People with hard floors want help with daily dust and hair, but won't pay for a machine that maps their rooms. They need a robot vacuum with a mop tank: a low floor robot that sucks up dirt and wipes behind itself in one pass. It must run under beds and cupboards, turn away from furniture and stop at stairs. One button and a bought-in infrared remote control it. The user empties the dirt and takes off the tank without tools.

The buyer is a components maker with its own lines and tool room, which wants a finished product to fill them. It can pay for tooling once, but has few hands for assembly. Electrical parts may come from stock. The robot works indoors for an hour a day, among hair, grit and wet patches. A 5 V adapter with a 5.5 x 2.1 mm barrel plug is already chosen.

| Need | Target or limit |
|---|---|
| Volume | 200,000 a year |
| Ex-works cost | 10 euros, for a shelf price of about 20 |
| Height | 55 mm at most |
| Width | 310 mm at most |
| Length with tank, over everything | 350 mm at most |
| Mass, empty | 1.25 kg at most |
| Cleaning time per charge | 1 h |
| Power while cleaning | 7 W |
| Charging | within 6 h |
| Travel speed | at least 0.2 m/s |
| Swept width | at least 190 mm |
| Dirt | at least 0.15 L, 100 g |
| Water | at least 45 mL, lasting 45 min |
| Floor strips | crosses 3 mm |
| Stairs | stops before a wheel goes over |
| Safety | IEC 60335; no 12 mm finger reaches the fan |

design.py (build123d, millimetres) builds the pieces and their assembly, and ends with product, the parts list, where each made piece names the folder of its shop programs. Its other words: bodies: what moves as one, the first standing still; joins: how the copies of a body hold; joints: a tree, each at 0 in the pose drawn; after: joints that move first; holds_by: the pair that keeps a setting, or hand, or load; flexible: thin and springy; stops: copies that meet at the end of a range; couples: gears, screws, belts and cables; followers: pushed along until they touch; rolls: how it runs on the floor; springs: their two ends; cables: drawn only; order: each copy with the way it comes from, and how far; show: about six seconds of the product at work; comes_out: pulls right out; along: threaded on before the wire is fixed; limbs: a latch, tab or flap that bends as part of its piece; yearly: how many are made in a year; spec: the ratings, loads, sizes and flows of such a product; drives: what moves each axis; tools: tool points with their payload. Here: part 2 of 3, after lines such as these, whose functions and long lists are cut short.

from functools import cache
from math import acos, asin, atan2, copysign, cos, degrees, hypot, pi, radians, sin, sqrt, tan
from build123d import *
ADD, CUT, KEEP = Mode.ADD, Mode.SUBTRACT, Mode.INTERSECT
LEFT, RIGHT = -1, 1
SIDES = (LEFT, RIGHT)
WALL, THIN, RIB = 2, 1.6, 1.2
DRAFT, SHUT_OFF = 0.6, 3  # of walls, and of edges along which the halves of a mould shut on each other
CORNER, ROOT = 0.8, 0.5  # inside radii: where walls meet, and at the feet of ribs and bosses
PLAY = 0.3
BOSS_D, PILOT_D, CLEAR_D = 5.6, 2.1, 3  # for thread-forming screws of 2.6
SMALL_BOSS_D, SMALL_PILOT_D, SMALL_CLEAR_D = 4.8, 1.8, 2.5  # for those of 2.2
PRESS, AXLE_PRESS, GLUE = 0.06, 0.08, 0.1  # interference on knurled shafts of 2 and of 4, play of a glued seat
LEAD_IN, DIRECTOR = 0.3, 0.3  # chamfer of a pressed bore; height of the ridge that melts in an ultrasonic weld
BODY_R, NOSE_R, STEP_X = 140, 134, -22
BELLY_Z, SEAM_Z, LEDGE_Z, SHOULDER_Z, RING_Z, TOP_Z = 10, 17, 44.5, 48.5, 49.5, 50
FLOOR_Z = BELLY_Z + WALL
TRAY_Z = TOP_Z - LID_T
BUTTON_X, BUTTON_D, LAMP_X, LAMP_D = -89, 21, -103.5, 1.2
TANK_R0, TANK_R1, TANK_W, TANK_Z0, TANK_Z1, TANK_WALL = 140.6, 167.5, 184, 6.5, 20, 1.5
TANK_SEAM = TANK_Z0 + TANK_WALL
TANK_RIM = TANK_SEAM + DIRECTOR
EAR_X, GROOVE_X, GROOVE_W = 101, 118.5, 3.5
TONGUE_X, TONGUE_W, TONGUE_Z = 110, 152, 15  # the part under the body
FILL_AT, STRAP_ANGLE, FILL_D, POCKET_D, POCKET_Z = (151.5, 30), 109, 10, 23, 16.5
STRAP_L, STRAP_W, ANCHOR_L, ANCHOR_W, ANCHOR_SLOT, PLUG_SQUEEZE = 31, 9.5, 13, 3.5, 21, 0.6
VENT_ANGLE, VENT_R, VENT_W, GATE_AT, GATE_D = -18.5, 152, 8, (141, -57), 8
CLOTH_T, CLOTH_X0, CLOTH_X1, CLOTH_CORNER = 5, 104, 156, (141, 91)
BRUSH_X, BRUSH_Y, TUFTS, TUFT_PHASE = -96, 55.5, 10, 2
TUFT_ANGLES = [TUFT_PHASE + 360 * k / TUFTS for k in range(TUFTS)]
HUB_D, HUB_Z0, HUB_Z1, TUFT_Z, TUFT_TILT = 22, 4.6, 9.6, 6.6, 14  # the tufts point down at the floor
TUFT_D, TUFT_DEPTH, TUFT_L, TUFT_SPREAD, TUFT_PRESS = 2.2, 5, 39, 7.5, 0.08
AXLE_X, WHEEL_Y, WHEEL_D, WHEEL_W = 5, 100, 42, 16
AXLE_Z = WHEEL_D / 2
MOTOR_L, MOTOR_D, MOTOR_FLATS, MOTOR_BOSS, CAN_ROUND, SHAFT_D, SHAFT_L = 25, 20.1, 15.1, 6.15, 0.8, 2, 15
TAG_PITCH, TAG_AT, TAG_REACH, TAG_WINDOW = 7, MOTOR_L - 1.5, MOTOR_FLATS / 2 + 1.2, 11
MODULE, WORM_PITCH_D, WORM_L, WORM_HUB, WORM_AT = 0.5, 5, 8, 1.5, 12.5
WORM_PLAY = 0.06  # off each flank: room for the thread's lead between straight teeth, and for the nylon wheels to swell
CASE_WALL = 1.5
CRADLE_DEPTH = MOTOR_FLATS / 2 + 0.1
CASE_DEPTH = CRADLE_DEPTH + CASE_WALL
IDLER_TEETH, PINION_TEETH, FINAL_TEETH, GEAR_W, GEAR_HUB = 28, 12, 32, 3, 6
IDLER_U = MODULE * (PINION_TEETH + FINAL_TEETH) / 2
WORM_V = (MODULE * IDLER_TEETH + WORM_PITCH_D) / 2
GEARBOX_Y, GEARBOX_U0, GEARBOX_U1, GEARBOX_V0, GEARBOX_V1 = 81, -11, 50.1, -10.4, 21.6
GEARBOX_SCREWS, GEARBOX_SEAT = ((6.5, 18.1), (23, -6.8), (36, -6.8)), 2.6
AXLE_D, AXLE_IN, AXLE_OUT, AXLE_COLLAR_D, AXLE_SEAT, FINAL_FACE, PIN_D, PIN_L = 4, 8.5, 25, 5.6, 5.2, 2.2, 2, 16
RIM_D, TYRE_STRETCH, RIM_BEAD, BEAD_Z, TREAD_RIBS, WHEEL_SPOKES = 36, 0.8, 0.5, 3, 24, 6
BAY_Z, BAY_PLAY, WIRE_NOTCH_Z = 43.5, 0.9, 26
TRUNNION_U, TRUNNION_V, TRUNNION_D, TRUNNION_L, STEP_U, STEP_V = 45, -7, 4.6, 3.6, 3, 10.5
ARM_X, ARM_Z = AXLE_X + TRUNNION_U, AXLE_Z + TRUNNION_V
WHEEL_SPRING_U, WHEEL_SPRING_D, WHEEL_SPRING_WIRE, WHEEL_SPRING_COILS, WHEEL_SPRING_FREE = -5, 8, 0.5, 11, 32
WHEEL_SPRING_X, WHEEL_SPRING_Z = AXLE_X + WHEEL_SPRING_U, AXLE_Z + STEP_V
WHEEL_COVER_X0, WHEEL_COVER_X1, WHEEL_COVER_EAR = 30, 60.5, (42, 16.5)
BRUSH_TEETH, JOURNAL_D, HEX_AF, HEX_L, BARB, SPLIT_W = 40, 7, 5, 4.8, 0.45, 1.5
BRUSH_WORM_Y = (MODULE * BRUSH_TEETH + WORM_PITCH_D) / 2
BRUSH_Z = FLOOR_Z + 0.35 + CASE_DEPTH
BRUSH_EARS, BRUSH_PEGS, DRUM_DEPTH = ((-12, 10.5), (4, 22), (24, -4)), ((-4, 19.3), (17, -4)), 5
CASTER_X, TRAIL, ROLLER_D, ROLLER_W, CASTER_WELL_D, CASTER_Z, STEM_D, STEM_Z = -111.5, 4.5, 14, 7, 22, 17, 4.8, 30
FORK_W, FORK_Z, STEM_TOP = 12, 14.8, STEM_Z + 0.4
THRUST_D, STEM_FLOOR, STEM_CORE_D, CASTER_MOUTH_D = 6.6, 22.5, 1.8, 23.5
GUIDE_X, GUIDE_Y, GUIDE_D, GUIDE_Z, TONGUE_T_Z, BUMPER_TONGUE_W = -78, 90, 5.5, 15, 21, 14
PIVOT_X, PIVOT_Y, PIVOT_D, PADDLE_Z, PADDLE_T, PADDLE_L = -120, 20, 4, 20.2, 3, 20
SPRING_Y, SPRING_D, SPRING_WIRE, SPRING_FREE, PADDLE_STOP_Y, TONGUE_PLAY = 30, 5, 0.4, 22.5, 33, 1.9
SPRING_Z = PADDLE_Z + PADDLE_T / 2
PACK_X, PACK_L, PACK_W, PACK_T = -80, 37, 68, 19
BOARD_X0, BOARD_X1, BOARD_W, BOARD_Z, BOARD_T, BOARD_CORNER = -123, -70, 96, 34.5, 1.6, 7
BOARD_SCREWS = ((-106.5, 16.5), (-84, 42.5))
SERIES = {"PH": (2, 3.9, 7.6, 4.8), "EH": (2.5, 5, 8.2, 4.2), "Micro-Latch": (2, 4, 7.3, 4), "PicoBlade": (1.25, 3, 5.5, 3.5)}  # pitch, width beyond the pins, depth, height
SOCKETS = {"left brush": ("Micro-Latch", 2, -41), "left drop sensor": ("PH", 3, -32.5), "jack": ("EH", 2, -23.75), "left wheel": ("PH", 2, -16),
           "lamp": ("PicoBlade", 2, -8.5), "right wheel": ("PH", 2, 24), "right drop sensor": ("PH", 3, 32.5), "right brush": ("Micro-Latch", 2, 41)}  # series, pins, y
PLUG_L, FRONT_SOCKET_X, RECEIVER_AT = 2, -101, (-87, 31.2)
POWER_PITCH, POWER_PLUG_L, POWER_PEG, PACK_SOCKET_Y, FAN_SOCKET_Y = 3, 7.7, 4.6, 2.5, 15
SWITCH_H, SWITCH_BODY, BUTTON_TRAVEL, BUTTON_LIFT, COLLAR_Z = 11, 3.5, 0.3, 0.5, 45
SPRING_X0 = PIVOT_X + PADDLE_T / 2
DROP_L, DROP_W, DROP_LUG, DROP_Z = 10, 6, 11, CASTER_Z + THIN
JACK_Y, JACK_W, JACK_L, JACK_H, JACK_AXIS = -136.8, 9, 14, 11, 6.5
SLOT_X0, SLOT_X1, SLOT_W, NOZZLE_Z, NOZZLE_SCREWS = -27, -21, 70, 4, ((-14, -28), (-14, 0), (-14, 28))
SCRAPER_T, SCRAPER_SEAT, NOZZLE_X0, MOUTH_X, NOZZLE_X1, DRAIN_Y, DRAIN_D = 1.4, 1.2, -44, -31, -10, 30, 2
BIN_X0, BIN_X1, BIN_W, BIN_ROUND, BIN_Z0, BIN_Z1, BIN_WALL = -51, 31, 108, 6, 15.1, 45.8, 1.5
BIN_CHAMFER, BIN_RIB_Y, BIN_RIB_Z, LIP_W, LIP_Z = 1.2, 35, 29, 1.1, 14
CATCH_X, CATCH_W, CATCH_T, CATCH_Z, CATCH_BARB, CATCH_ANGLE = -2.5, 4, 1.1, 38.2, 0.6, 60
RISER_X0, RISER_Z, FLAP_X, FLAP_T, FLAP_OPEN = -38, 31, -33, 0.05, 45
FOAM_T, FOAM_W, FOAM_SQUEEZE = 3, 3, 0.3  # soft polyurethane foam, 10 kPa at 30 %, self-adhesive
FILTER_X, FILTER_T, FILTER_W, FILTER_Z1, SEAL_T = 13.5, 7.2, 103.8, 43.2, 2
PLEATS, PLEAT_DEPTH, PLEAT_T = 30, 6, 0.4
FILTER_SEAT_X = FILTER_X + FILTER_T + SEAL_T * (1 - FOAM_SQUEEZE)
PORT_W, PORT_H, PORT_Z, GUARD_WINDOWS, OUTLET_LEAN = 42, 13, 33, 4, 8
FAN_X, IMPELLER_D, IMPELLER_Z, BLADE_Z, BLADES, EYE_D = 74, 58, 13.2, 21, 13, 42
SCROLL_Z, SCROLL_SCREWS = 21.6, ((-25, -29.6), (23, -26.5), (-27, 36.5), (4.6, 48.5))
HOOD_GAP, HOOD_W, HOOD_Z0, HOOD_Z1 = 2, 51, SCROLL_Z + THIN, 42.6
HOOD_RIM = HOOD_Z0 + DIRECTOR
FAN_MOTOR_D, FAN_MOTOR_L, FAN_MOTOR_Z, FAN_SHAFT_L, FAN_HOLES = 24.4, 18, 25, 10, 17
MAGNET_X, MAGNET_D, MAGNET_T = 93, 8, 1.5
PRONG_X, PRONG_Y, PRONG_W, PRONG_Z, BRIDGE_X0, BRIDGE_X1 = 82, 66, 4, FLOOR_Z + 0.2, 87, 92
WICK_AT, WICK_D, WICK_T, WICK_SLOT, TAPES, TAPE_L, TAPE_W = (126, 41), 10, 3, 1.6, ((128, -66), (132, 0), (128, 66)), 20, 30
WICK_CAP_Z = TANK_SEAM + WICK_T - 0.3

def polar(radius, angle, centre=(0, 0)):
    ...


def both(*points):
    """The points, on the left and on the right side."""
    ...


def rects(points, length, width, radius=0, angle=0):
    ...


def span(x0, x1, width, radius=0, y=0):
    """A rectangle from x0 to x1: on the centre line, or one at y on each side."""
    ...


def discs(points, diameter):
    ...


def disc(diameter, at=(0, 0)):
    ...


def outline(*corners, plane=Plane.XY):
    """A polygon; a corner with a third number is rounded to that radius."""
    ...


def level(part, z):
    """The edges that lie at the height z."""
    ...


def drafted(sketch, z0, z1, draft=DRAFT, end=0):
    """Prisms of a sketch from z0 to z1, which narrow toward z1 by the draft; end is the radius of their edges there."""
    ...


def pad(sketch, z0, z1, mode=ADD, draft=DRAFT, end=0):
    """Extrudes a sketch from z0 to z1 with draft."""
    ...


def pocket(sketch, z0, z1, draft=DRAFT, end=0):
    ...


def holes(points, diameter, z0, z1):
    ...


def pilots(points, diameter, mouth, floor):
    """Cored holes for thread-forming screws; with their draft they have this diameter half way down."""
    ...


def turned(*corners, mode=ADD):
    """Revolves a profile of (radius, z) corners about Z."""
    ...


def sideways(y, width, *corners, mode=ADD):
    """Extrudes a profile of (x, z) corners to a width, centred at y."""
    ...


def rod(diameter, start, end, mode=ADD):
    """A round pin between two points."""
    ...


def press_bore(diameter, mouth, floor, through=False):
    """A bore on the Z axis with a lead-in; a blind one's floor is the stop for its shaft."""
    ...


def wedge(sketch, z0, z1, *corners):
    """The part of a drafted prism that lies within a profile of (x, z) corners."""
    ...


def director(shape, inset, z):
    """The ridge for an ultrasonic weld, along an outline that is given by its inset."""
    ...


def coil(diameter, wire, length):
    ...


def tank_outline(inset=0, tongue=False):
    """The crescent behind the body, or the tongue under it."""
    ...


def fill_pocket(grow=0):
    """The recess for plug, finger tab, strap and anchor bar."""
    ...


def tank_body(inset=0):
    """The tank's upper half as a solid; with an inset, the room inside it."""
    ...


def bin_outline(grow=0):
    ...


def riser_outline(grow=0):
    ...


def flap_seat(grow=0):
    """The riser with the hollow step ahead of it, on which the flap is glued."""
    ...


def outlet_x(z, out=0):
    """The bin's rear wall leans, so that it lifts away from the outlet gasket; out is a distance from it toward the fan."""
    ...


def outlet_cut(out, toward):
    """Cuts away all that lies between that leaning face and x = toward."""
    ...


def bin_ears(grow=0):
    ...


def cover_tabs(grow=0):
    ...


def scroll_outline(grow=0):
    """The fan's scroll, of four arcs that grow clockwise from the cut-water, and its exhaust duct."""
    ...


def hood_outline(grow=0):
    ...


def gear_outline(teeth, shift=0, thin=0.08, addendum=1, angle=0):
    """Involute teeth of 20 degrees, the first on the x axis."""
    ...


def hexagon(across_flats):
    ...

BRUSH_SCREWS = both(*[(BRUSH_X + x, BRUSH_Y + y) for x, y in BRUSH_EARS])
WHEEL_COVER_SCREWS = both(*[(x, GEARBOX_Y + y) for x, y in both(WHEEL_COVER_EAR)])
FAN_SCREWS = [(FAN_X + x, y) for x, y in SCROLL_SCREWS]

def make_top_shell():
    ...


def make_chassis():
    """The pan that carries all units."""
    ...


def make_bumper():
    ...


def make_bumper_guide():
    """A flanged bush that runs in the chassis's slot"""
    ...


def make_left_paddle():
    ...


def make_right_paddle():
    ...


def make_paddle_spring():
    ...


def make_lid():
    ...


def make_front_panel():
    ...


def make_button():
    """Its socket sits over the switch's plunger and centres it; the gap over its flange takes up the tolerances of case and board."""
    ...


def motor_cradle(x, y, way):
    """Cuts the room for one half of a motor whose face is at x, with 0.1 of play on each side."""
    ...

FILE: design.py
def gearbox_outline(grow=0):
    u0, u1, v0, v1, corner = GEARBOX_U0 - grow, GEARBOX_U1 + grow, GEARBOX_V0 - grow, GEARBOX_V1 + grow, 2.5 + grow
    return outline((u0, v0, corner), (u1, v0, corner), (u1, v1, corner), (STEP_U - grow, v1, corner),
                   (STEP_U - grow, STEP_V + grow, 0.5 - grow), (u0, STEP_V + grow, corner))


def gearbox_half(way, bosses):
    """One half of the case, which opens at z = 0, with a trunnion and half of the spring's spigot.
    The axle can leave on either side; the gear pin is shut in between two blind holes."""
    face, inside, outside = IDLER_U + WORM_AT, way * CRADLE_DEPTH, way * CASE_DEPTH
    u, spigot, trunnion = WHEEL_SPRING_U, WHEEL_SPRING_D / 2 - WHEEL_SPRING_WIRE - 0.1, (TRUNNION_U, TRUNNION_V)
    with BuildPart() as half:
        pad(gearbox_outline(), 0, outside, end=CORNER)
        revolve(outline((u, STEP_V - 0.5), (u + spigot, STEP_V - 0.5), (u + spigot, STEP_V + 5), (u + spigot - 1, STEP_V + 7), (u, STEP_V + 7)),
                Axis((u, 0, 0), (0, -way, 0)), 180)
        pocket(gearbox_outline(-CASE_WALL), 0, inside)
        pad(rects([(face + MOTOR_L / 2 - 0.4, WORM_V - 0.2)], MOTOR_L + 2.4, MOTOR_D + 2.8), inside + way * 0.5, 0)
        pad(bosses & gearbox_outline(-CASE_WALL / 2), inside + way * 0.5, 0)
        pad(disc(AXLE_D + 3), inside + way * 0.5, way * (GEAR_HUB + 0.2))
        pad(disc(5.4, (IDLER_U, 0)), inside + way * 0.5, way * ((GEAR_W / 2 if way < 0 else GEAR_HUB) + 0.2))
        fillet(level(half, inside), CORNER)
        motor_cradle(face, WORM_V, way)
        pad(disc(TRUNNION_D, trunnion), outside, outside + way * (TRUNNION_L - 0.4))
        pad(disc(TRUNNION_D - 0.1, trunnion), outside + way * (TRUNNION_L - 0.4), outside + way * TRUNNION_L, draft=40)
        pocket(disc(2, trunnion), outside + way * TRUNNION_L, outside)
        holes([(0, 0)], AXLE_D + 0.2, 0, outside)
        holes([(IDLER_U, 0)], PIN_D - PRESS if way < 0 else PIN_D + 0.05, 0, way * (PIN_L / 2 + 0.1))
    return half.part


def make_gearbox_base():
    with BuildPart() as base:
        add(gearbox_half(-1, rects([(u - 1, v + 1) for u, v in GEARBOX_SCREWS[:1]], SMALL_BOSS_D + 2, SMALL_BOSS_D + 2, 1.2) + discs(GEARBOX_SCREWS[1:], SMALL_BOSS_D)))
        pad(discs(GEARBOX_SCREWS, 4), 0, 0.8, draft=5)
        pilots(GEARBOX_SCREWS, SMALL_PILOT_D, 1, -CASE_DEPTH + 1.2)
    return base.part


def gearbox_wells(grow=0):
    """The wells for the screws' heads; those under the motor reach up to its cradle."""
    return disc(4.8 + 2 * grow, GEARBOX_SCREWS[0]) + rects([(u, v + 0.8) for u, v in GEARBOX_SCREWS[1:]], 4.8 + 2 * grow, 6.4 + 2 * grow, 2 + grow)


def make_gearbox_cap():
    with BuildPart() as cap:
        add(gearbox_half(1, rects([(u - 0.6, v + 0.6) for u, v in GEARBOX_SCREWS[:1]], 8.4, 8.4, 1.2) + rects([(u, v + 1) for u, v in GEARBOX_SCREWS[1:]], 7.2, 8.2)))
        pocket(gearbox_wells(), CASE_DEPTH, GEARBOX_SEAT)
        holes(GEARBOX_SCREWS, 4.15, 0, 1)
        holes(GEARBOX_SCREWS, SMALL_CLEAR_D, 0, GEARBOX_SEAT)
    return cap.part


def make_worm():
    """Single start, right hand; a groove's middle lies on +x at z = 0. It is pressed on until the shaft's end meets the bore's floor."""
    lead, pitch_r, slope = pi * MODULE, WORM_PITCH_D / 2, tan(radians(20))
    root, tip, half = pitch_r - 1.25 * MODULE, pitch_r + MODULE, pi * MODULE / 4 + WORM_PLAY
    with BuildPart() as turn:
        with BuildLine() as path:
            Helix(lead, lead, pitch_r)
        corners = ((root, -1), (tip + 0.1, -1), (tip + 0.1, 1), (root, 1))
        section = outline(*[(radius, way * (half + (radius - pitch_r) * slope)) for radius, way in corners], plane=Plane.XZ)
        sweep(section, path.line, is_frenet=True)
    with BuildPart() as worm:
        end, neck = WORM_L / 2, root - 0.03
        turned((0, -end - WORM_HUB), (neck, -end - WORM_HUB), (neck, -end), (tip, 0.7 - end), (tip, end - 0.7), (neck, end), (0, end))
        press_bore(SHAFT_D - PRESS, -end - WORM_HUB, SHAFT_L - WORM_AT)
        for k in range(-4, 4):
            add(turn.part.moved(Location((0, 0, k * lead))), mode=CUT, clean=False)
    return worm.part


def make_compound_gear():
    with BuildPart() as gear:
        pad(gear_outline(IDLER_TEETH, thin=0.05), -GEAR_W / 2, GEAR_W / 2, draft=0)
        pad(gear_outline(PINION_TEETH, 0.2, 0.04, 0.9, 180 / PINION_TEETH), GEAR_W / 2, GEAR_HUB, draft=0)
        press_bore(PIN_D + 0.12, -GEAR_W / 2, GEAR_HUB)
    return gear.part


def make_final_gear():
    """Either end is pressed against the axle's collar: the teeth on the left side, the hub on the right."""
    with BuildPart() as gear:
        pad(gear_outline(FINAL_TEETH, -0.2), FINAL_FACE, AXLE_SEAT, draft=0)
        pad(disc(AXLE_D + 2.4), FINAL_FACE, -AXLE_SEAT)
        press_bore(AXLE_D - AXLE_PRESS, -AXLE_SEAT, AXLE_SEAT, through=True)
    return gear.part


def axle_profile():
    radius, collar = AXLE_D / 2, AXLE_COLLAR_D / 2
    return [(0, -AXLE_IN), (radius - 0.3, -AXLE_IN), (radius, 0.5 - AXLE_IN), (radius, AXLE_SEAT), (collar, AXLE_SEAT), (collar, GEAR_HUB), (radius, GEAR_HUB),
            (radius, AXLE_OUT - 0.5), (radius - 0.3, AXLE_OUT), (0, AXLE_OUT)]


def make_axle():
    """Knurled under the final gear and under the wheel. Its collar and the wheel's boss locate it on the outer bearing."""
    with BuildPart() as axle:
        turned(*axle_profile())
    return axle.part


def make_wheel_spring():
    """With the unit's own weight it keeps 3.4 N on the tyre, 2.8 N at full drop; the robot's weight holds the arm on its upper stop."""
    return coil(WHEEL_SPRING_D, WHEEL_SPRING_WIRE, BAY_Z - WHEEL_SPRING_Z)


def rim_seat(mode):
    """The drum on which the tyre sits, with two keys against turning and a bead against creeping off."""
    half, radius = WHEEL_W / 2, (RIM_D - (0 if mode is ADD else TYRE_STRETCH)) / 2
    pad(disc(2 * radius), RIB - half, half, mode)
    foot, crest = radius - 0.2, radius + RIM_BEAD - 0.1
    turned((0, BEAD_Z - 1.5), (foot, BEAD_Z - 1.5), (crest, BEAD_Z), (foot, BEAD_Z + 1.5), (0, BEAD_Z + 1.5), mode=mode)
    pad(rects([(side * RIM_D / 2, 0) for side in SIDES], 1.6, 3.6), RIB - half, half, mode)


def make_wheel_hub():
    """A cup that opens toward the gearbox; its flange keeps hair out. The axle's end stops on the bore's floor."""
    half, boss = WHEEL_W / 2, GEARBOX_Y + CASE_DEPTH + 0.3 - WHEEL_Y
    with BuildPart() as hub:
        rim_seat(ADD)
        pad(disc(RIM_D + 3), -half, RIB - half)
        pocket(disc(RIM_D - 2 * THIN), -half, half - THIN)
        pad(disc(AXLE_D + 3.4), half - 1, boss)
        for k in range(WHEEL_SPOKES // 2):
            pad(rects([(0, 0)], RIM_D - 2, RIB + 0.1, 0, 360 / WHEEL_SPOKES * k + 30), half - 1, -2)
        cup = [edge for edge in hub.edges() if hypot((edge @ 0.5).X, (edge @ 0.5).Y) < RIM_D / 2 - THIN and -1.9 < (edge @ 0.5).Z < half - 1]
        fillet(cup, CORNER)
        pocket(disc(AXLE_D + 0.9), boss, -1, 1)
        press_bore(AXLE_D - AXLE_PRESS, -1, GEARBOX_Y + AXLE_OUT - WHEEL_Y)
        holes([(0, 0)], 5, half - 0.6, half)
    return hub.part


def make_tyre():
    half = WHEEL_W / 2
    with BuildPart() as tyre:
        with BuildSketch() as tread:
            Circle(WHEEL_D / 2)
            with PolarLocations(WHEEL_D / 2, TREAD_RIBS, start_angle=180 / TREAD_RIBS):
                Rectangle(1.8, 1.8, mode=CUT)
        pad(tread.sketch, RIB / 2, half)
        pad(tread.sketch, RIB / 2, RIB - half)
        rim_seat(CUT)
    return tyre.part


def wheel_cover_trough():
    return drafted(span(WHEEL_COVER_X0 - 1, WHEEL_COVER_X1 - THIN, 2 * (CASE_DEPTH + 0.6)), 0, -THIN)


def make_wheel_cover():
    """A trough under the gearbox's rear: its posts keep the trunnions in their slots, and its front edge is the arm's lower stop."""
    x, y = WHEEL_COVER_EAR
    with BuildPart() as cover:
        pad(span(WHEEL_COVER_X0, WHEEL_COVER_X1, 2 * (CASE_DEPTH + 0.6 + THIN)), -0.5, -2 * THIN, draft=0)
        pad(span(WHEEL_COVER_X0, WHEEL_COVER_X1, 2 * (CASE_DEPTH + TRUNNION_L + 1.5), 2), 0, -THIN, draft=0)
        pad(rects([(x, 0)], 10, 2 * y + 8, 3.9), 0, -THIN)
        pad(rects(both((ARM_X, CASE_DEPTH + TRUNNION_L / 2 + 0.4)), TRUNNION_D - 0.3, TRUNNION_L - 1), 0, ARM_Z - TRUNNION_D / 2 - 0.1 - BELLY_Z, draft=4)
        add(wheel_cover_trough(), mode=CUT)
        holes(both(WHEEL_COVER_EAR), CLEAR_D, -THIN, 0)
    return cover.part


# Side brushes


def brush_case(way):
    """One half of the case, which opens at z = 0; turned over, the pair serves the other side"""
    y, inside = BRUSH_WORM_Y, way * (DRUM_DEPTH - CASE_WALL)
    with BuildPart() as half:
        pad(outline((-15.3, 6, 2), (-15.3, 15, 3), (1.5, 25.5, 3), (12, 25.5, 1), (12, 3), (27.5, 3), (27.5, -7.5, 3), (8, -7.5), (0, 0)), 0, way * WALL)
        pad(disc(25), 0, way * DRUM_DEPTH)
        pad(rects([(3, y)], 18, 10, 2), 0, way * DRUM_DEPTH)
        pad(rects([(WORM_AT + MOTOR_L / 2, y)], MOTOR_L + 0.2 + 2 * CASE_WALL, MOTOR_D + 0.2 + 2 * CASE_WALL, 1.5), 0, way * CASE_DEPTH)
        pocket(disc(22), 0, inside)
        pocket(rects([(3.2, y)], 15.4, 7, 1), 0, inside)
        pad(disc(JOURNAL_D + 3.4), way * (GEAR_W / 2 + 0.2), way * (GEAR_W / 2 + 0.3), draft=0)
        pad(disc(JOURNAL_D + 3.4), way * (GEAR_W / 2 + 0.3), way * DRUM_DEPTH, draft=0)
        pad(disc(JOURNAL_D + 3.4), way * DRUM_DEPTH, way * CASE_DEPTH)
        fillet(level(half, inside), CORNER)
        motor_cradle(WORM_AT, y, way)
        pocket(disc(JOURNAL_D + 0.25), way, way * CASE_DEPTH)
        holes(BRUSH_EARS, CLEAR_D, 0, way * WALL)
        if way > 0:
            holes(BRUSH_PEGS, 2, 0, WALL)
        else:
            pad(discs(BRUSH_PEGS, 1.9), 0, THIN, draft=3)
    return half.part


def make_brush_case():
    return brush_case(-1)


def make_brush_cap():
    return brush_case(1)


def make_brush_gear():
    """Worm wheel with two journals and a split hexagon, whose barbs click into the hub's hollow and let go at a pull of 15 N"""
    shoulder = FLOOR_Z - BRUSH_Z
    catch, flat = shoulder - HEX_L, HEX_AF / 2
    with BuildPart() as gear:
        pad(gear_outline(BRUSH_TEETH, thin=0.05), -GEAR_W / 2, GEAR_W / 2, draft=0)
        pad(disc(JOURNAL_D), GEAR_W / 2, CASE_DEPTH)
        pad(disc(JOURNAL_D), -GEAR_W / 2, shoulder)
        pad(hexagon(HEX_AF), shoulder, catch - 0.5, draft=0)
        sideways(0, 2.6, (-flat, catch), (-flat - BARB, catch - BARB), (-flat - BARB, catch - 0.8), (0.5 - flat, catch - 2.4),
                 (flat - 0.5, catch - 2.4), (flat + BARB, catch - 0.8), (flat + BARB, catch - BARB), (flat, catch))
        pocket(disc(3.8), CASE_DEPTH, -3.5)
        pocket(rects([(0, 0)], SPLIT_W, 2 * JOURNAL_D), catch - 2.5, shoulder + 4)
    return gear.part


def brush_hub_blank():
    with BuildPart() as hub:
        rim, seat, rise = HUB_D / 2, HUB_D / 2 - TUFT_DEPTH, TUFT_DEPTH * tan(radians(TUFT_TILT))
        turned((0, HUB_Z0 + rise), (seat, HUB_Z0 + rise), (rim - 0.1, HUB_Z0 - 0.15, 0.6), (rim, TUFT_Z), (rim - 0.1, HUB_Z1 - 1, 0.6), (seat, HUB_Z1),
               (4.6, HUB_Z1), (4.5, FLOOR_Z - 0.2), (0, FLOOR_Z - 0.2))
        pocket(hexagon(HEX_AF + 0.12), HUB_Z0, FLOOR_Z, 0)
        holes([(0, 0)], 7.5, HUB_Z0, FLOOR_Z - HEX_L + 0.05)
    return hub.part


def tuft_hole(angle):
    """The mouth of a tuft's hole in the hub, and the way in, which rises."""
    return Vector(*polar(HUB_D / 2, angle), TUFT_Z), Vector(*polar(-cos(radians(TUFT_TILT)), angle), sin(radians(TUFT_TILT)))


def make_brush_hub():
    """A shallow cone, drilled all round for the tufts; its rim guards the gear's barbs"""
    with BuildPart() as hub:
        add(brush_hub_blank())
        for mouth, way in map(tuft_hole, TUFT_ANGLES):
            rod(TUFT_D, mouth + way * TUFT_DEPTH, mouth - way, CUT)
            add(Solid.make_cone(TUFT_D / 2, 0, 0.3 * TUFT_D, Plane(mouth + way * TUFT_DEPTH, z_dir=way)), mode=CUT)
    return hub.part


def make_tuft():
    """A bundle of straight nylon bristles that leaves the hub at the origin."""
    radius, slope, tip = (TUFT_D + TUFT_PRESS) / 2, tan(radians(TUFT_TILT)), 0.4
    lift = TUFT_L * slope - TUFT_Z + tip
    with BuildPart() as tuft:
        root = Plane.XY.rotated((0, TUFT_TILT, 0))
        revolve(outline((-TUFT_DEPTH, 0), (-TUFT_DEPTH, radius - 0.3), (0.5 - TUFT_DEPTH, radius), (1, radius), (1, 0), plane=root), Axis((0, 0, 0), root.x_dir))
        for k in range(9):
            across, up, rings = (k - 4) / 8, (k * 2 % 3) - 1, []
            for share, strand in ((0.012, 0.2), (0.5, 0.25), (1, tip)):
                x, sag = share * TUFT_L, lift * share ** 2 * (3 - share) / 2 - share * TUFT_L * slope
                rings.append(Plane((x, across * (1.2 + (TUFT_SPREAD - 1.5) * share), sag + 0.55 * up * (1 - share)), z_dir=(1, 0, 0)) * Wire.make_circle(strand))
            add(Solid.make_loft(rings, ruled=True), clean=False)
    return tuft.part

# Caster


def make_caster_fork():
    """Its long, slim stem and small thrust ring let the roller's grip on a hard floor swivel it."""
    axle_z, top = ROLLER_D / 2, FORK_Z + THIN
    with BuildPart() as fork:
        for side in SIDES:
            sideways(side * (FORK_W / 2 - 1), 3, (-4, FORK_Z + 0.1), (TRAIL - 2.2, axle_z - 2.8, 1.5), (TRAIL + 2.8, axle_z - 2.8, 1.5), (TRAIL + 3, FORK_Z + 0.1))
        pad(span(-10, 10, 2.1, 0, FORK_W / 2 - 1), FORK_Z + 0.1, 0, KEEP)
        pad(disc(CASTER_WELL_D - 1.6), FORK_Z, top)
        pad(disc(THRUST_D), top, CASTER_Z)
        pad(disc(STEM_D), CASTER_Z, STEM_TOP)
        pilots([(0, 0)], SMALL_PILOT_D, STEM_TOP, STEM_FLOOR)
        pocket(disc(STEM_CORE_D), FORK_Z, STEM_FLOOR - WALL)
        rod(PIN_D - PRESS, (TRAIL, -FORK_W, axle_z), (TRAIL, FORK_W, axle_z), CUT)
    return fork.part


def make_caster_roller():
    half, radius, bore = ROLLER_W / 2, ROLLER_D / 2, PIN_D / 2 + 0.08
    with BuildPart() as roller:
        turned((bore, -half - 0.2), (2.3, -half - 0.2), (2.5, -1), (radius - 2.2, -1), (radius - 2, -half), (radius - 0.5, -half, 0.8), (radius, -0.3), (radius, 0.3),
               (radius - 0.5, half, 0.8), (radius - 2, half), (radius - 2.2, 1), (2.5, 1), (2.3, half + 0.2), (bore, half + 0.2))
    return roller.part


# Air path


def nozzle_hollow():
    """The cored room over the ramp."""
    return wedge(span(NOZZLE_X0, SLOT_X0, SLOT_W), BELLY_Z, NOZZLE_Z, (NOZZLE_X0 + 2.6, BELLY_Z), (MOUTH_X - 1, NOZZLE_Z + 1.6, CORNER), (SLOT_X0 - 1.5, BELLY_Z))


def make_nozzle():
    """The suction mouth under the chassis's slot. A ramp in front rides over strips and cords; its rear bar clamps the scraper."""
    seat, low = BELLY_Z - SCRAPER_SEAT, BELLY_Z - SCRAPER_SEAT - THIN
    with BuildPart() as nozzle:
        pad(span(NOZZLE_X0, NOZZLE_X1, SLOT_W + 8, 3), BELLY_Z, low)
        pad(span(NOZZLE_X0 + 1, SLOT_X1 + 2, SLOT_W + 2 * THIN, 1), low, NOZZLE_Z)
        fillet([foot for foot in level(nozzle, low) if abs((foot @ 0.5).Y) < SLOT_W / 2 + 2 and NOZZLE_X0 + 0.5 < (foot @ 0.5).X < SLOT_X1 + 2.5], ROOT)
        sideways(0, 2 * SLOT_W, (NOZZLE_X0, BELLY_Z - 0.9), (MOUTH_X - 1.4, NOZZLE_Z), (NOZZLE_X0, NOZZLE_Z), mode=CUT)
        add(nozzle_hollow(), mode=CUT)
        pocket(discs(both((MOUTH_X - 1.8, DRAIN_Y)), DRAIN_D), NOZZLE_Z, BELLY_Z)  # water from a wet floor runs out again
        add(wedge(span(MOUTH_X - 1, SLOT_X1 + 2.2, SLOT_W), NOZZLE_Z, BELLY_Z, (MOUTH_X, NOZZLE_Z), (SLOT_X0, BELLY_Z), (0, BELLY_Z), (0, NOZZLE_Z)), mode=CUT)
        pocket(span(SLOT_X1, NOZZLE_X1 + 1, SLOT_W + 2), BELLY_Z, seat)
        pad(discs(NOZZLE_SCREWS, SMALL_BOSS_D), seat, BELLY_Z)
        pad(discs(NOZZLE_SCREWS, SMALL_BOSS_D), low, NOZZLE_Z + 1)
        fillet([foot for foot in level(nozzle, low) if foot.is_closed], ROOT)
        pilots(NOZZLE_SCREWS, SMALL_PILOT_D, BELLY_Z, NOZZLE_Z)
    return nozzle.part


def make_scraper():
    seat = BELLY_Z - SCRAPER_SEAT
    with BuildPart() as scraper:
        pad(span(SLOT_X1 + 0.4, NOZZLE_X1, SLOT_W + 1.4), seat, seat + SCRAPER_T, draft=0)
        pad(span(SLOT_X1 + 0.4, SLOT_X1 + 0.4 + SCRAPER_T, SLOT_W - 0.6), seat, 0.5, draft=1.5)
        holes(NOZZLE_SCREWS, SMALL_BOSS_D + 0.2, seat, seat + SCRAPER_T)
    return scraper.part


def make_inlet_gasket():
    """The bin's narrow lip squeezes it from 3 to 2 with about 2 N; the shut lid holds the bin down with 13."""
    with BuildPart() as gasket:
        pad(riser_outline(FOAM_W), 0, FOAM_T, draft=0)
        pocket(riser_outline(), 0, FOAM_T, 0)
    return gasket.part


def make_outlet_gasket():
    """The bin's leaning wall squeezes it from 3 to 2 in the last 7 of its way down."""
    with BuildPart() as gasket:
        pad(rects([(0, 0)], PORT_H + 2 * FOAM_W, PORT_W + 7, 2), 0, FOAM_T, draft=0)
        pocket(rects([(0, 0)], PORT_H, PORT_W, 2), 0, FOAM_T, 0)
    return gasket.part


def port(x0, x1, mode=CUT, windows=1):
    """The opening between bin and fan, from x0 to x1; bars between its windows keep fingers from the impeller."""
    pitch = (PORT_W + THIN) / windows
    sketch = rects([(0, pitch * (k - (windows - 1) / 2)) for k in range(windows)], PORT_H, pitch - THIN, 2)
    add([prism.moved(Location((0, 0, PORT_Z), (0, 90, 0))) for prism in drafted(sketch, x0, x1, 0)], mode=mode)


def catch_profiles(width, *corners, mode=ADD):
    """A profile of (distance from the bin's side, z) corners, extruded at the cover's catch on both sides."""
    for side in SIDES:
        profile = outline(*[(side * (BIN_W / 2 + out), z) for out, z in corners], plane=Plane.YZ.offset(CATCH_X - width / 2))
        extrude(profile, width, dir=(1, 0, 0), mode=mode)


def bin_body(inset=0):
    """The bin as a solid; with an inset, the room inside it."""
    with BuildPart() as body:
        pad(bin_outline(-inset), BIN_Z1, BIN_Z0 + inset)
        outlet_cut(-inset, BODY_R)
    return body.part


def bin_port():
    """Its upper edge is a long chamfer, which slides over the gasket's top strip."""
    low, high = PORT_Z - PORT_H / 2, PORT_Z + PORT_H / 2
    with BuildPart() as window:
        sideways(0, PORT_W, (outlet_x(low, -2), low), (BODY_R, low), (BODY_R, high + 0.3), (outlet_x(high), high + 0.3), (outlet_x(high - 2, -1.1), high - 2),
                 (outlet_x(high - 2, -2), high - 2))
    return window.part


def make_bin():
    """A fingertip has 18 beside each ear and 11 under it."""
    floor, seat, sill = BIN_Z0 + BIN_WALL, FILTER_SEAT_X, BIN_Z0 + BIN_WALL + FOAM_W
    with BuildPart() as box:
        add(bin_body())
        chamfer(box.edges().group_by(Axis.Z)[0], BIN_CHAMFER)
        pad(bin_ears(), BIN_Z1, BIN_Z1 - THIN)
        lug, slope = 0.1 + CATCH_BARB, tan(radians(90 - CATCH_ANGLE))
        catch_profiles(CATCH_W - 0.6, (-1, BIN_Z1), (lug + 0.1, BIN_Z1), (lug, CATCH_Z + lug * slope), (-0.2, CATCH_Z - 0.2 * slope), (-1, CATCH_Z - 0.2 * slope))
        add(bin_body(BIN_WALL), mode=CUT)
        # Riser with its sealing lip, and the hollow step for the flap
        pad(flap_seat(BIN_WALL), floor - 0.5, RISER_Z)
        pad(riser_outline(BIN_WALL), BIN_Z0, LIP_Z)
        pocket(riser_outline(BIN_WALL - LIP_W), LIP_Z, BIN_Z0)
        pocket(riser_outline(), BIN_Z0, RISER_Z)
        pocket(span(RISER_X0, SLOT_X0 - BIN_WALL, SLOT_W, 2), BIN_Z0, RISER_Z - BIN_WALL, end=CORNER)
        # The filter stands between two guides and a U-shaped seat, which have lead-ins
        sideways(0, BIN_W - 2, (seat - 0.15, floor - 0.5), (seat + 0.1, FILTER_Z1 - 1.5), (seat + 0.8, FILTER_Z1), (seat + 1.3, FILTER_Z1), (seat + 1.6, floor - 0.5))
        pocket(span(seat - 1, seat + 2, FILTER_W - 2 * FOAM_W), FILTER_Z1, sill + 1.2)
        sideways(0, FILTER_W - 2 * FOAM_W - 1, (seat - 0.4, sill - 0.3), (seat + 0.6, sill + 1.2), (seat - 0.4, sill + 1.2), mode=CUT)
        roots = [root for root in box.edges() if abs((root @ 0.5).X - seat) < 2 and abs((root @ 0.5).Y) > FILTER_W / 2 and root.length > FILTER_H / 2]
        fillet(level(box, floor) + roots, CORNER)
        pad(rects(both((FILTER_X - 0.95, BIN_W / 2 - 2.6)), 1.9, 4), floor - 0.5, FILTER_Z1)
        add(bin_port(), mode=CUT)
    return box.part


def catch_windows():
    return drafted(rects(both((CATCH_X, BIN_W / 2 + 0.75)), CATCH_W - 0.2, 1.3), CATCH_Z, BIN_Z1 + BIN_WALL + 0.1, -SHUT_OFF)


def make_bin_cover():
    """Two stirrups click over the bin's lugs, whose steep ramps let go at a pull of 10 N on a tab; the suction draws it tight."""
    with BuildPart() as cover:
        pad(bin_outline(), BIN_Z1, BIN_Z1 + BIN_WALL)
        pad(cover_tabs(), BIN_Z1, BIN_Z1 + BIN_WALL)
        outside, end = 0.1 + CATCH_T, CATCH_Z - 1.7
        catch_profiles(CATCH_W + 3.4, (0.1, BIN_Z1), (outside + 0.1, BIN_Z1), (outside, end), (0.8, end), (0.15, CATCH_Z - 0.5))
        add(catch_windows(), mode=CUT)
        pad(bin_outline(-BIN_WALL - 0.15), BIN_Z1, FILTER_Z1 + 0.1)
        # A blade behind the filter closes its seat
        seat, edge = FILTER_SEAT_X, FILTER_Z1 - FOAM_W - 1
        pocket(bin_outline(-BIN_WALL - 0.15 - RIB) - span(seat, seat + 1.4, BIN_W), FILTER_Z1 + 0.1, BIN_Z1, end=CORNER)
        add(wedge(span(seat, seat + 1.4, FILTER_W - 2 * FOAM_W - 0.6), FILTER_Z1 + 0.1, edge,
                  (seat, BIN_Z1), (seat, edge + 1.3), (seat + 0.8, edge), (seat + 2, edge), (seat + 2, BIN_Z1)))
    return cover.part


def make_inlet_flap():
    """A film glued along its front edge: 100 Pa lift it by about 7 mm, and it keeps the dirt in when the fan stops."""
    with BuildPart() as flap:
        pad(flap_seat(1), 0, FLAP_T, draft=0)
    return flap.part


FILTER_H = FILTER_Z1 - BIN_Z0 - BIN_WALL


def make_filter_frame():
    with BuildPart() as frame:
        pad(rects([(0, 0)], FILTER_H, FILTER_W, 0.6), FILTER_T, 0)
        pocket(rects([(0, 0)], FILTER_H - 3, FILTER_W - 3), 0, PLEAT_DEPTH)
        pocket(rects([(0, k * 24.5) for k in (-1.5, -0.5, 0.5, 1.5)], FILTER_H - 2 * FOAM_W, 23, 2), 0, FILTER_T, 0)
    return frame.part


def make_filter():
    """A pleat pack of 71 cm2, potted in its frame."""
    width, high = FILTER_W - 3.2, FILTER_H - 3.2
    folds = [(width * (k / PLEATS / 2 - 0.5), (k + 1) % 2 * (PLEAT_DEPTH - 3 * PLEAT_T)) for k in range(2 * PLEATS + 1)]
    with BuildPart() as pack:
        extrude(outline(*folds, *[(y, z + 3 * PLEAT_T) for y, z in folds[::-1]], plane=Plane.YZ), high / 2, both=True)
    return pack.part


def make_filter_seal():
    """Squeezed by 30 % on the bin's seat, it lets no dust past the frame, and its friction keeps the filter in when the bin is tipped."""
    with BuildPart() as seal:
        pad(rects([(0, 0)], FILTER_H - 2 * ROOT, FILTER_W - 2 * ROOT, CORNER), 0, SEAL_T, draft=0)  # clear of the seat's blends
        pocket(rects([(0, 0)], FILTER_H - 2 * FOAM_W, FILTER_W - 2 * FOAM_W, 2), 0, SEAL_T, 0)
    return seal.part


def make_scroll_cover():
    with BuildPart() as cover:
        with BuildSketch() as plate:
            add(scroll_outline(THIN))
            add(hood_outline())
            add(discs(FAN_SCREWS, 7))
        pad(plate.sketch, SCROLL_Z, HOOD_Z0, draft=0)
        pad(scroll_outline(-0.2), SCROLL_Z, SCROLL_Z - RIB, draft=0)
        pocket(scroll_outline(-1.2), SCROLL_Z - RIB, SCROLL_Z, 0)
        director(lambda inset: hood_outline(-inset), THIN / 2, HOOD_Z0)
        pad(hood_outline(-THIN - 0.25), HOOD_Z0, HOOD_RIM + 0.8, draft=0)
        pocket(hood_outline(-THIN - 1.25), HOOD_Z0, HOOD_RIM + 0.8, 0)
        holes([(FAN_X, 0)], EYE_D, SCROLL_Z, HOOD_Z0)
        holes(FAN_SCREWS, CLEAR_D, SCROLL_Z, HOOD_Z0)
    return cover.part


def hood_body(inset=0):
    """The hood as a solid; with an inset, the room inside it."""
    with BuildPart() as body:
        pad(hood_outline(-inset), HOOD_RIM, HOOD_Z1 - inset, end=0 if inset else CORNER + THIN)
        outlet_cut(HOOD_GAP + inset, 0)
    return body.part


def make_fan_hood():
    """It leads the air from the bin to the impeller's eye, and carries the motor in a cup."""
    centre, cup = (FAN_X, 0), FAN_MOTOR_D + 0.7
    with BuildPart() as hood:
        add(hood_body())
        add(hood_body(THIN), mode=CUT)
        pad(disc(cup + 2 * THIN, centre), HOOD_Z1 - 1, FAN_MOTOR_Z - THIN, end=CORNER + THIN)
        fillet(level(hood, HOOD_Z1 - THIN), CORNER)
        pocket(disc(cup, centre), HOOD_Z1, FAN_MOTOR_Z, end=CORNER)
        holes([centre], 6.5, HOOD_Z0, FAN_MOTOR_Z)
        holes(both((FAN_X, FAN_HOLES / 2)), 2.3, HOOD_Z0, FAN_MOTOR_Z)
        port(BIN_X1 - 1, BIN_X1 + 5, windows=GUARD_WINDOWS)
    return hood.part


def make_impeller():
    """Open, with blades that curve backward; it turns clockwise seen from above. The shaft's end stops on the bore's floor."""
    plate, radius = IMPELLER_Z + WALL, IMPELLER_D / 2
    with BuildSketch() as blade:
        with BuildLine():
            arc = ThreePointArc(polar(18, 0), polar(23.5, 22), polar(radius - 0.8, 37))
        SlotArc(arc, RIB)
    with BuildPart() as impeller:
        turned((0, IMPELLER_Z), (radius, IMPELLER_Z), (radius, plate), (12, plate), (2.8, plate + 0.5), (2.6, BLADE_Z + 0.5), (0, BLADE_Z + 0.5))
        vane = drafted(blade.sketch, plate, BLADE_Z)[0]
        add([vane.rotate(Axis.Z, 360 * k / BLADES) for k in range(BLADES)])
        press_bore(SHAFT_D - PRESS, BLADE_Z + 0.5, FAN_MOTOR_Z - FAN_SHAFT_L)
    return impeller.part


# Tank and mop


def vent_groove():
    with BuildSketch() as sketch:
        add(rects([polar(VENT_R - 8, VENT_ANGLE)], 24, VENT_W, VENT_W / 2 - 0.1, VENT_ANGLE))
        add(rects([polar(VENT_R - 10, VENT_ANGLE)], 24, VENT_W - 4, VENT_W / 2 - 2.1, VENT_ANGLE), mode=CUT)
        Circle(TANK_R0 + 2, mode=CUT)
    return sketch.sketch


def prong_outline(side):
    """A prong whose barb clicks behind a bridge of the chassis; the pair lets go at a pull of 20 N"""
    half = PRONG_W / 2
    corners = ((TONGUE_X + 1, -half), (PRONG_X + 2, -half), (PRONG_X, 0.8 - half), (PRONG_X, 0.6), (BRIDGE_X0 - 1.2, half + 0.8),
               (BRIDGE_X0 - 0.7, half + 0.8), (BRIDGE_X0 + 0.1, half), (TONGUE_X + 1, half))
    return outline(*[(x, side * (PRONG_Y + y)) for x, y in corners])


def make_tank_top():
    with BuildPart() as backing:
        pad(fill_pocket(TANK_WALL), TANK_Z1 - 1, POCKET_Z - TANK_WALL + 0.1)
        pad(rects([polar(TANK_R1 - 3, 8)], 5, 14, 0, 8), TANK_Z1 - 1, POCKET_Z - TANK_WALL + 0.1)
        pad(tank_outline(0.7), TANK_RIM, TANK_Z1, KEEP)
    with BuildPart() as tank:
        add(tank_body())
        add(tank_body(TANK_WALL), mode=CUT)
        add(backing.part)
        pocket(fill_pocket(), TANK_Z1, POCKET_Z)
        pad(disc(FILL_D + 2.6, FILL_AT), POCKET_Z - 1, POCKET_Z - 3)
        holes([FILL_AT], FILL_D - PLUG_SQUEEZE, POCKET_Z - 3, POCKET_Z)
        pocket(vent_groove(), TANK_Z1, TANK_Z1 - 0.5, 0)
        holes([polar(VENT_R - 1, VENT_ANGLE)], 1.2, TANK_Z1 - 2, TANK_Z1)
        holes([GATE_AT], GATE_D, TANK_Z1, TANK_Z1 - 0.4)
        pocket(rects(both((GROOVE_X, TANK_W / 2 + 0.5)), GROOVE_W, 2.2), TANK_Z1, TANK_RIM + 0.6)
        for side in SIDES:
            pad(prong_outline(side), PRONG_Z, TONGUE_Z, draft=0)
    return tank.part


def water_outline(inset):
    with BuildSketch() as sketch:
        add(tank_outline(inset))
        add(tank_outline(inset, tongue=True))
    return sketch.sketch


def make_tank_floor():
    wicks = both(WICK_AT)
    with BuildSketch() as plate:
        Circle(TANK_R1)
        add(span(EAR_X, 2 * BODY_R, TANK_W, 5), mode=KEEP)
    with BuildPart() as floor:  # weld ridge, ribs, wick seats and drip holes
        pad(plate.sketch, TANK_Z0, TANK_SEAM, draft=0)
        director(water_outline, TANK_WALL / 2, TANK_SEAM)
        pad(water_outline(TANK_WALL + 0.15), TANK_SEAM, TANK_SEAM + 1.5, draft=0)
        pocket(water_outline(TANK_WALL + 1.15), TANK_SEAM, TANK_SEAM + 1.5, 0)
        pad(span(EAR_X, EAR_X + 4.5, TANK_WALL, 0, TANK_W / 2 - 4), TANK_SEAM, BELLY_Z - PLAY, draft=0)
        pad(discs(wicks, WICK_D + 2.6), TANK_SEAM, WICK_CAP_Z + 0.7)
        holes(wicks, WICK_D, TANK_SEAM, TANK_SEAM + 4)
        pocket(rects(wicks, WICK_SLOT, WICK_D + 4), TANK_SEAM + 4, TANK_SEAM)  # the last of the water reaches the wicks
        pad(discs(wicks, 4.5), TANK_Z0, CLOTH_T, draft=10)
        holes(wicks, 1.5, CLOTH_T, TANK_SEAM)
    return floor.part


def make_wick():
    """Dense felt over a drip hole; the pair passes about 1 mL a minute"""
    with BuildPart() as wick:
        pad(disc(WICK_D - 0.2), 0, WICK_T, draft=0)
    return wick.part


def make_wick_cap():
    """Its ridge melts until the flange seats on the floor's boss, which leaves the wick squeezed by 20 %"""
    radius, flange, ridge, under = WICK_D / 2 - 0.08, WICK_D / 2 + 1.3, WICK_D / 2 + 0.65, 0.7 + DIRECTOR
    with BuildPart() as cap:
        turned((0, 0), (radius - 0.3, 0), (radius, 0.3), (radius, under), (ridge - 0.35, under), (ridge - 0.1, under - DIRECTOR), (ridge + 0.1, under - DIRECTOR),
               (ridge + 0.35, under), (flange, under), (flange, under + 1), (0, under + 1))
    return cap.part


def make_fill_plug():
    """Flower-shaped stopper with finger tab, strap and anchor bar; the strap lies along x."""
    seat, petal_d, petal_r = POCKET_Z, 7, 6.3
    with BuildPart() as plug:
        with BuildSketch() as flower:
            Circle(petal_r - 1)
            with PolarLocations(petal_r, 6, start_angle=30):
                Circle(petal_d / 2)
        pad(flower.sketch, seat + 1, TANK_Z1, draft=0)
        fillet(plug.edges().group_by(Axis.Z)[-1], 0.6)
        pad(disc(POCKET_D - 2), seat, seat + 1.8, draft=2)
        pad(disc(13, (-10, 0.5)), seat, seat + 1.2, draft=2)
        pad(span(0, STRAP_L, STRAP_W), seat, seat + 1.8, draft=2)
        pad(rects([(STRAP_L, 0)], ANCHOR_W + PLUG_SQUEEZE, ANCHOR_L, 1.2), seat, TANK_Z1 - 0.5, draft=0)
        stem = FILL_D / 2  # with a bead under the tank's neck
        turned((2.8, seat), (stem, seat), (stem, seat - 3), (stem + 0.3, seat - 3.4), (stem - 0.8, seat - 4.8), (3, seat - 4.8))
    return plug.part


def make_cloth():
    x, y = CLOTH_CORNER
    with BuildPart() as cloth:
        with BuildSketch() as sketch:
            with BuildLine():
                Polyline((x, -y), (x - 12, -y), (CLOTH_X0, 20 - y), (CLOTH_X0, y - 20), (x - 12, y), (x, y))
                ThreePointArc((x, y), (CLOTH_X1, 0), (x, -y))
            make_face()
            fillet(sketch.vertices(), 2)
        pad(sketch.sketch, 0, CLOTH_T, draft=0)
    return cloth.part


def make_tape():
    """The hook or the loop side of the cloth's fastening"""
    with BuildPart() as tape:
        pad(rects([(0, 0)], TAPE_L, TAPE_W, 2), 0, (TANK_Z0 - CLOTH_T) / 2, draft=0)
    return tape.part


# Electrics and bought parts


def board_corners():
    half, cut = BOARD_W / 2, BOARD_CORNER
    return [(BOARD_X1, -half), (BOARD_X1, half), (BOARD_X0 + cut, half), (BOARD_X0, half - 2 * cut), (BOARD_X0, 2 * cut - half), (BOARD_X0 + cut, -half)]


def make_main_board():
    with BuildPart() as board:
        pad(outline(*board_corners()), 0, BOARD_T, draft=0)
        holes(both(*BOARD_SCREWS), CLEAR_D, 0, BOARD_T)
        holes([(BOARD_X1 - POWER_PEG, y) for y in (PACK_SOCKET_Y, FAN_SOCKET_Y)], 3, 0, BOARD_T)
    return board.part


def make_motor():
    with BuildPart() as can:
        pad(disc(MOTOR_D), 0, -MOTOR_L, draft=0)
        pad(rects([(0, 0)], MOTOR_D + 1, MOTOR_FLATS), 0, -MOTOR_L, KEEP, 0)
        fillet(level(can, 0) + level(can, -MOTOR_L), CAN_ROUND)
        pad(disc(MOTOR_BOSS), 0, 1.6, draft=0)
        pad(disc(10), -MOTOR_L, -MOTOR_L - 2, draft=0)
        pad(rects([(side * TAG_PITCH / 2, TAG_REACH - 1) for side in SIDES], 2, 2), 0.2 - TAG_AT, -0.2 - TAG_AT, draft=0)
        holes([(0, 0)], SHAFT_D + 0.06, -MOTOR_L, 2)
        holes([(0, 0)], 13.2, 4 - MOTOR_L, -3)
    return can.part


def armature(inside, outside, diameter, z0, z1):
    radius = SHAFT_D / 2
    with BuildPart() as rotor:
        turned((0, -inside), (radius, -inside), (radius, outside - 0.3), (radius - 0.2, outside), (0, outside))
        pad(disc(diameter), z0, z1, draft=0)
    return rotor.part


def make_motor_rotor():
    return armature(MOTOR_L - 0.1, SHAFT_L, 12.6, 4.1 - MOTOR_L, -3.1)


def make_fan_motor():
    with BuildPart() as can:
        turned((0, -FAN_MOTOR_L), (FAN_MOTOR_D / 2, -FAN_MOTOR_L, 0.5), (FAN_MOTOR_D / 2, 0, 1), (3.2, 0), (3.2, 1.5), (0, 1.5))
        pad(rects([(-2, 8), (2, 8)], 0.5, 2), -FAN_MOTOR_L, -FAN_MOTOR_L - 1.5, draft=0)
        holes([(0, 0)], SHAFT_D + 0.06, 1 - FAN_MOTOR_L, 2)
        holes([(0, 0)], 17.6, 3 - FAN_MOTOR_L, -4.5)
        holes(both((0, FAN_HOLES / 2)), 2, 0, -3.5)
    return can.part


def make_fan_rotor():
    return armature(FAN_MOTOR_L - 1.1, FAN_SHAFT_L, 17, 3.1 - FAN_MOTOR_L, -4.6)


def make_battery():
    with BuildPart() as pack:
        half = PACK_L / 2
        sideways(0, PACK_W, (-half, 0, 9), (half, 0, 9), (half, PACK_T, 9), (-half, PACK_T, 9))
    return pack.part


def make_jack():
    """Its mouth is at the origin and looks toward -y; it takes a barrel plug of 5.5 x 2.1."""
    with BuildPart() as jack:
        pad(rects([(0, JACK_L / 2)], JACK_W, JACK_L), -JACK_AXIS, JACK_H - JACK_AXIS, draft=0)
        rod(6.2, (0, 0, 0), (0, 9.5, 0), CUT)
        pad(rects([(-1.5, JACK_L + 1.5), (1.5, JACK_L + 1.5)], 0.5, 3), -1, 1, draft=0)
        rod(2, (0, 1, 0), (0, 10, 0))
    return jack.part


def make_drop_sensor():
    with BuildPart() as sensor:
        pad(span(-DROP_L / 2 - 1, DROP_LUG + 3, DROP_W + 1, 1), 0, 1, draft=0)
        pad(rects([(0, 0)], DROP_L, DROP_W), 0, -6, draft=0)
        pad(discs([(-2.4, 0), (2.4, 0)], 3), -6, -7.2, draft=15)
        holes([(DROP_LUG, 0)], SMALL_CLEAR_D, 0, 1)
    return sensor.part


def make_light_barrier():
    with BuildPart() as barrier:
        pad(rects([(0, 0)], 6.2, 13.6), 0, -10, draft=0)
        pocket(rects([(0, 0)], 7, 5), -10, -2.5, 0)
    return barrier.part


def make_switch():
    with BuildPart() as switch:
        pad(rects([(0, 0)], 6, 6, 0.4), 0, SWITCH_BODY, draft=0)
        holes([(0, 0)], 3.6, SWITCH_BODY, 1)
    return switch.part


def make_switch_plunger():
    with BuildPart() as plunger:
        pad(disc(3.5), 1 + BUTTON_TRAVEL, SWITCH_H, draft=0)
    return plunger.part


def socket(series, pins):
    """A side-entry socket (JST PH or EH, Molex Micro-Latch or PicoBlade) with its keyed plug; the mouth is at x = 0."""
    pitch, margin, depth, height = SERIES[series]
    width = pitch * (pins - 1) + margin
    with BuildPart() as pair:
        pad(span(-depth, 0, width), 0, height, draft=0)
        pad(span(0, PLUG_L, width - 1), 0.5, height - 0.5, draft=0)
        pad(span(0, PLUG_L, 1.2), height - 0.5, height, draft=0)
    return pair.part


def power_socket(pins):
    """A side-entry Micro-Fit 3.0 socket with its latched plug; the mouth is at x = 0."""
    width, height = POWER_PITCH * (pins - 1) + 6.65, 5.6
    with BuildPart() as pair:
        pad(span(-9.9, 0, width), 0, height, draft=0)
        pad(span(0, POWER_PLUG_L, width - 2.8), 0.3, height, draft=0)
        pad(disc(2.9, (-POWER_PEG, 0)), 0, -BOARD_T - 1, draft=0)
        pad(span(-3, POWER_PLUG_L - 1, 3.4), height, height + 1.6, draft=0)
    return pair.part


def make_lamp():
    with BuildPart() as led:
        turned((0, 0), (2.9, 0), (2.9, 1), (2.5, 1), (2.5, 8.6, 2.4), (0, 8.6))
        pad(rects([(0, 0)], 3, 0.5), 0, -4, draft=0)
    return led.part


def screw(diameter, length):
    """Pan head, thread-forming; the origin is under the head."""
    radius, head, height = diameter / 2, 0.95 * diameter, 0.83 * diameter
    with BuildPart() as part:
        turned((0, -length), (0.2 * radius, -length), (radius, 0.8 * diameter - length), (radius, 0),
               (head, 0), (head, 0.48 * diameter), (0.63 * diameter, height), (0, height))
        for angle in (0, 90):
            pocket(rects([(0, 0)], diameter, 0.22 * diameter, 0, angle), height, height / 2, 0)
    return part.part


def make_motor_screw():
    with BuildPart() as part:
        turned((0, -4), (0.75, -4), (1, -3.75), (1, 0), (2, 0), (2, 0.7), (1.2, 1.6), (0, 1.6))
    return part.part


def dowel(length):
    radius = PIN_D / 2
    with BuildPart() as pin:
        turned((0, 0), (radius - 0.2, 0), (radius, 0.2), (radius, length - 0.2), (radius - 0.2, length), (0, length))
    return pin.part


def make_washer():
    with BuildPart() as washer:
        turned((1.35, 0), (3, 0), (3, 0.5), (1.35, 0.5))
    return washer.part


def make_magnet():
    with BuildPart() as magnet:
        pad(disc(MAGNET_D), 0, MAGNET_T, draft=0)
        chamfer(magnet.edges().filter_by(GeomType.CIRCLE), 0.15)
    return magnet.part


# Where the units sit

FLIP = Rot(180, 0, 0)
UP, DOWN, FORWARD, BACK = [0, 0, 1], [0, 0, -1], [-1, 0, 0], [1, 0, 0]
NAME = {LEFT: "left", RIGHT: "right"}
NUMBER = {LEFT: 1, RIGHT: 2}


def at(point, z, turn=0):
    return Location((*point, z), (0, 0, turn))


def gearbox_place(side):
    return Location((AXLE_X, side * GEARBOX_Y, AXLE_Z), (90, 0, 0))


def wheel_place(side, y):
    """On the axle, with z pointing outward."""
    return Location((AXLE_X, side * y, AXLE_Z), (-90 * side, 0, 0))


def brush_place(side):
    return Location((BRUSH_X, side * BRUSH_Y, BRUSH_Z), (0 if side == RIGHT else 180, 0, 0))


def motor_place(unit, x, y):
    """A motor whose worm's middle is at x, y in its unit: the shaft points to -x, and the motor's x axis to the worm wheel."""
    return unit * Plane((x + WORM_AT, y, 0), x_dir=(0, -1, 0), z_dir=(-1, 0, 0)).location


MOTORS = [*[motor_place(gearbox_place(side), IDLER_U, WORM_V) for side in SIDES], *[motor_place(brush_place(side), 0, BRUSH_WORM_Y) for side in SIDES]]
CANS = [place * Rot(0, 0, 180 * (side == LEFT)) for place, side in zip(MOTORS, 2 * SIDES)]  # tags inboard at the wheels, up at the brushes
FAN_MOTOR = Location((FAN_X, 0, FAN_MOTOR_Z)) * FLIP
HOOD_FACE = Location((outlet_x(PORT_Z, HOOD_GAP), 0, PORT_Z), (0, OUTLET_LEAN - 90, 0))
FILTER_PLACE = Location((FILTER_X, 0, BIN_Z0 + BIN_WALL + FILTER_H / 2), (0, 90, 0))
TWO_PIN = [y for series, pins, y in SOCKETS.values() if (series, pins) == ("PH", 2)]
THREE_PIN = [y for series, pins, y in SOCKETS.values() if (series, pins) == ("PH", 3)]

if __name__ == "__main__":
    long_screw, mid_screw, small_screw, gearbox_screw = screw(2.6, 9.5), screw(2.6, 8), screw(2.2, 6.5), screw(2.2, 9.5)
    motor, rotor, worm, tuft, tape, magnet = make_motor(), make_motor_rotor(), make_worm(), make_tuft(), make_tape(), make_magnet()
    base, cap, compound, final, axle, pin = make_gearbox_base(), make_gearbox_cap(), make_compound_gear(), make_final_gear(), make_axle(), dowel(PIN_L)
    wheel_hub, tyre, wheel_cover, wheel_spring = make_wheel_hub(), make_tyre(), make_wheel_cover(), make_wheel_spring()
    case, case_cap, brush_gear, brush_hub = make_brush_case(), make_brush_cap(), make_brush_gear(), make_brush_hub()
    guide, spring, barrier, sensor, wick, wick_cap = make_bumper_guide(), make_paddle_spring(), make_light_barrier(), make_drop_sensor(), make_wick(), make_wick_cap()
    two_pin, three_pin, sweeper_socket, motor_screw = socket("PH", 2), socket("PH", 3), socket("Micro-Latch", 2), make_motor_screw()
    assembly = Compound(children=[
        Location() * make_chassis(),  # Chassis-1
        Location() * make_top_shell(),  # Top shell-1
        Location() * make_front_panel(),  # Front panel-1
        Location() * make_lid(),  # Lid-1
        *[at((MAGNET_X, 0), z) * magnet for z in (TRAY_Z - MAGNET_T, TRAY_Z - 2 * MAGNET_T - 0.1)],  # Magnet
        at((BUTTON_X, 0), 0) * make_button(),  # Button-1
        Location() * make_bumper(),  # Bumper-1
        *[at(point, GUIDE_Z - 0.2) * guide for point in both((GUIDE_X, GUIDE_Y))],  # Bumper guide
        at((PIVOT_X, -PIVOT_Y), PADDLE_Z) * make_left_paddle(),  # Left paddle-1
        at((PIVOT_X, PIVOT_Y), PADDLE_Z) * make_right_paddle(),  # Right paddle-1
        *[Location((SPRING_X0, side * SPRING_Y, SPRING_Z), (0, 90, 0)) * spring for side in SIDES],  # Paddle spring
        *[place * motor for place in CANS],  # Motor
        *[place * rotor for place in MOTORS],  # Motor rotor
        *[place * Pos(0, 0, WORM_AT) * worm for place in MOTORS],  # Worm
        *[gearbox_place(side) * base for side in SIDES],  # Gearbox base
        *[gearbox_place(side) * cap for side in SIDES],  # Gearbox cap
        *[gearbox_place(side) * Pos(IDLER_U, 0, -PIN_L / 2) * pin for side in SIDES],  # Gear pin
        *[gearbox_place(side) * Pos(IDLER_U, 0, 0) * compound for side in SIDES],  # Compound gear
        *[gearbox_place(side) * final for side in SIDES],  # Final gear

        *[gearbox_place(side) * at(point, GEARBOX_SEAT) * gearbox_screw for side in SIDES for point in GEARBOX_SCREWS],  # Gearbox screw
        *[wheel_place(side, GEARBOX_Y) * axle for side in SIDES],  # Axle
        *[wheel_place(side, WHEEL_Y) * wheel_hub for side in SIDES],  # Wheel hub
        *[wheel_place(side, WHEEL_Y) * tyre for side in SIDES],  # Tyre
        *[at(point, WHEEL_SPRING_Z) * wheel_spring for point in both((WHEEL_SPRING_X, GEARBOX_Y))],  # Wheel spring
        *[at((0, side * GEARBOX_Y), BELLY_Z) * wheel_cover for side in SIDES],  # Wheel cover
        *[at(point, BELLY_Z - THIN) * FLIP * mid_screw for point in WHEEL_COVER_SCREWS],  # Wheel cover screw
        *[brush_place(side) * case for side in SIDES],  # Brush case
        *[brush_place(side) * case_cap for side in SIDES],  # Brush cap
        *[at((BRUSH_X, side * BRUSH_Y), BRUSH_Z) * brush_gear for side in SIDES],  # Brush gear
        *[at(point, BRUSH_Z + WALL) * long_screw for point in BRUSH_SCREWS],  # Brush unit screw
        *[at((BRUSH_X, side * BRUSH_Y), 0) * brush_hub for side in SIDES],  # Brush hub
        *[at(polar(HUB_D / 2, angle, (BRUSH_X, side * BRUSH_Y)), TUFT_Z, angle) * tuft for side in SIDES for angle in TUFT_ANGLES],  # Tuft
        at((CASTER_X, 0), 0) * make_caster_fork(),  # Caster fork-1
        Location((CASTER_X + TRAIL, 0, ROLLER_D / 2), (90, 0, 0)) * make_caster_roller(),  # Caster roller-1
        Location((CASTER_X + TRAIL, FORK_W / 2, ROLLER_D / 2), (90, 0, 0)) * dowel(FORK_W),  # Caster pin-1
        at((CASTER_X, 0), STEM_TOP) * make_washer(),  # Caster washer-1
        at((CASTER_X, 0), STEM_TOP + 0.5) * small_screw,  # Caster screw-1
        Location() * make_nozzle(),  # Nozzle-1
        Location() * make_scraper(),  # Scraper-1
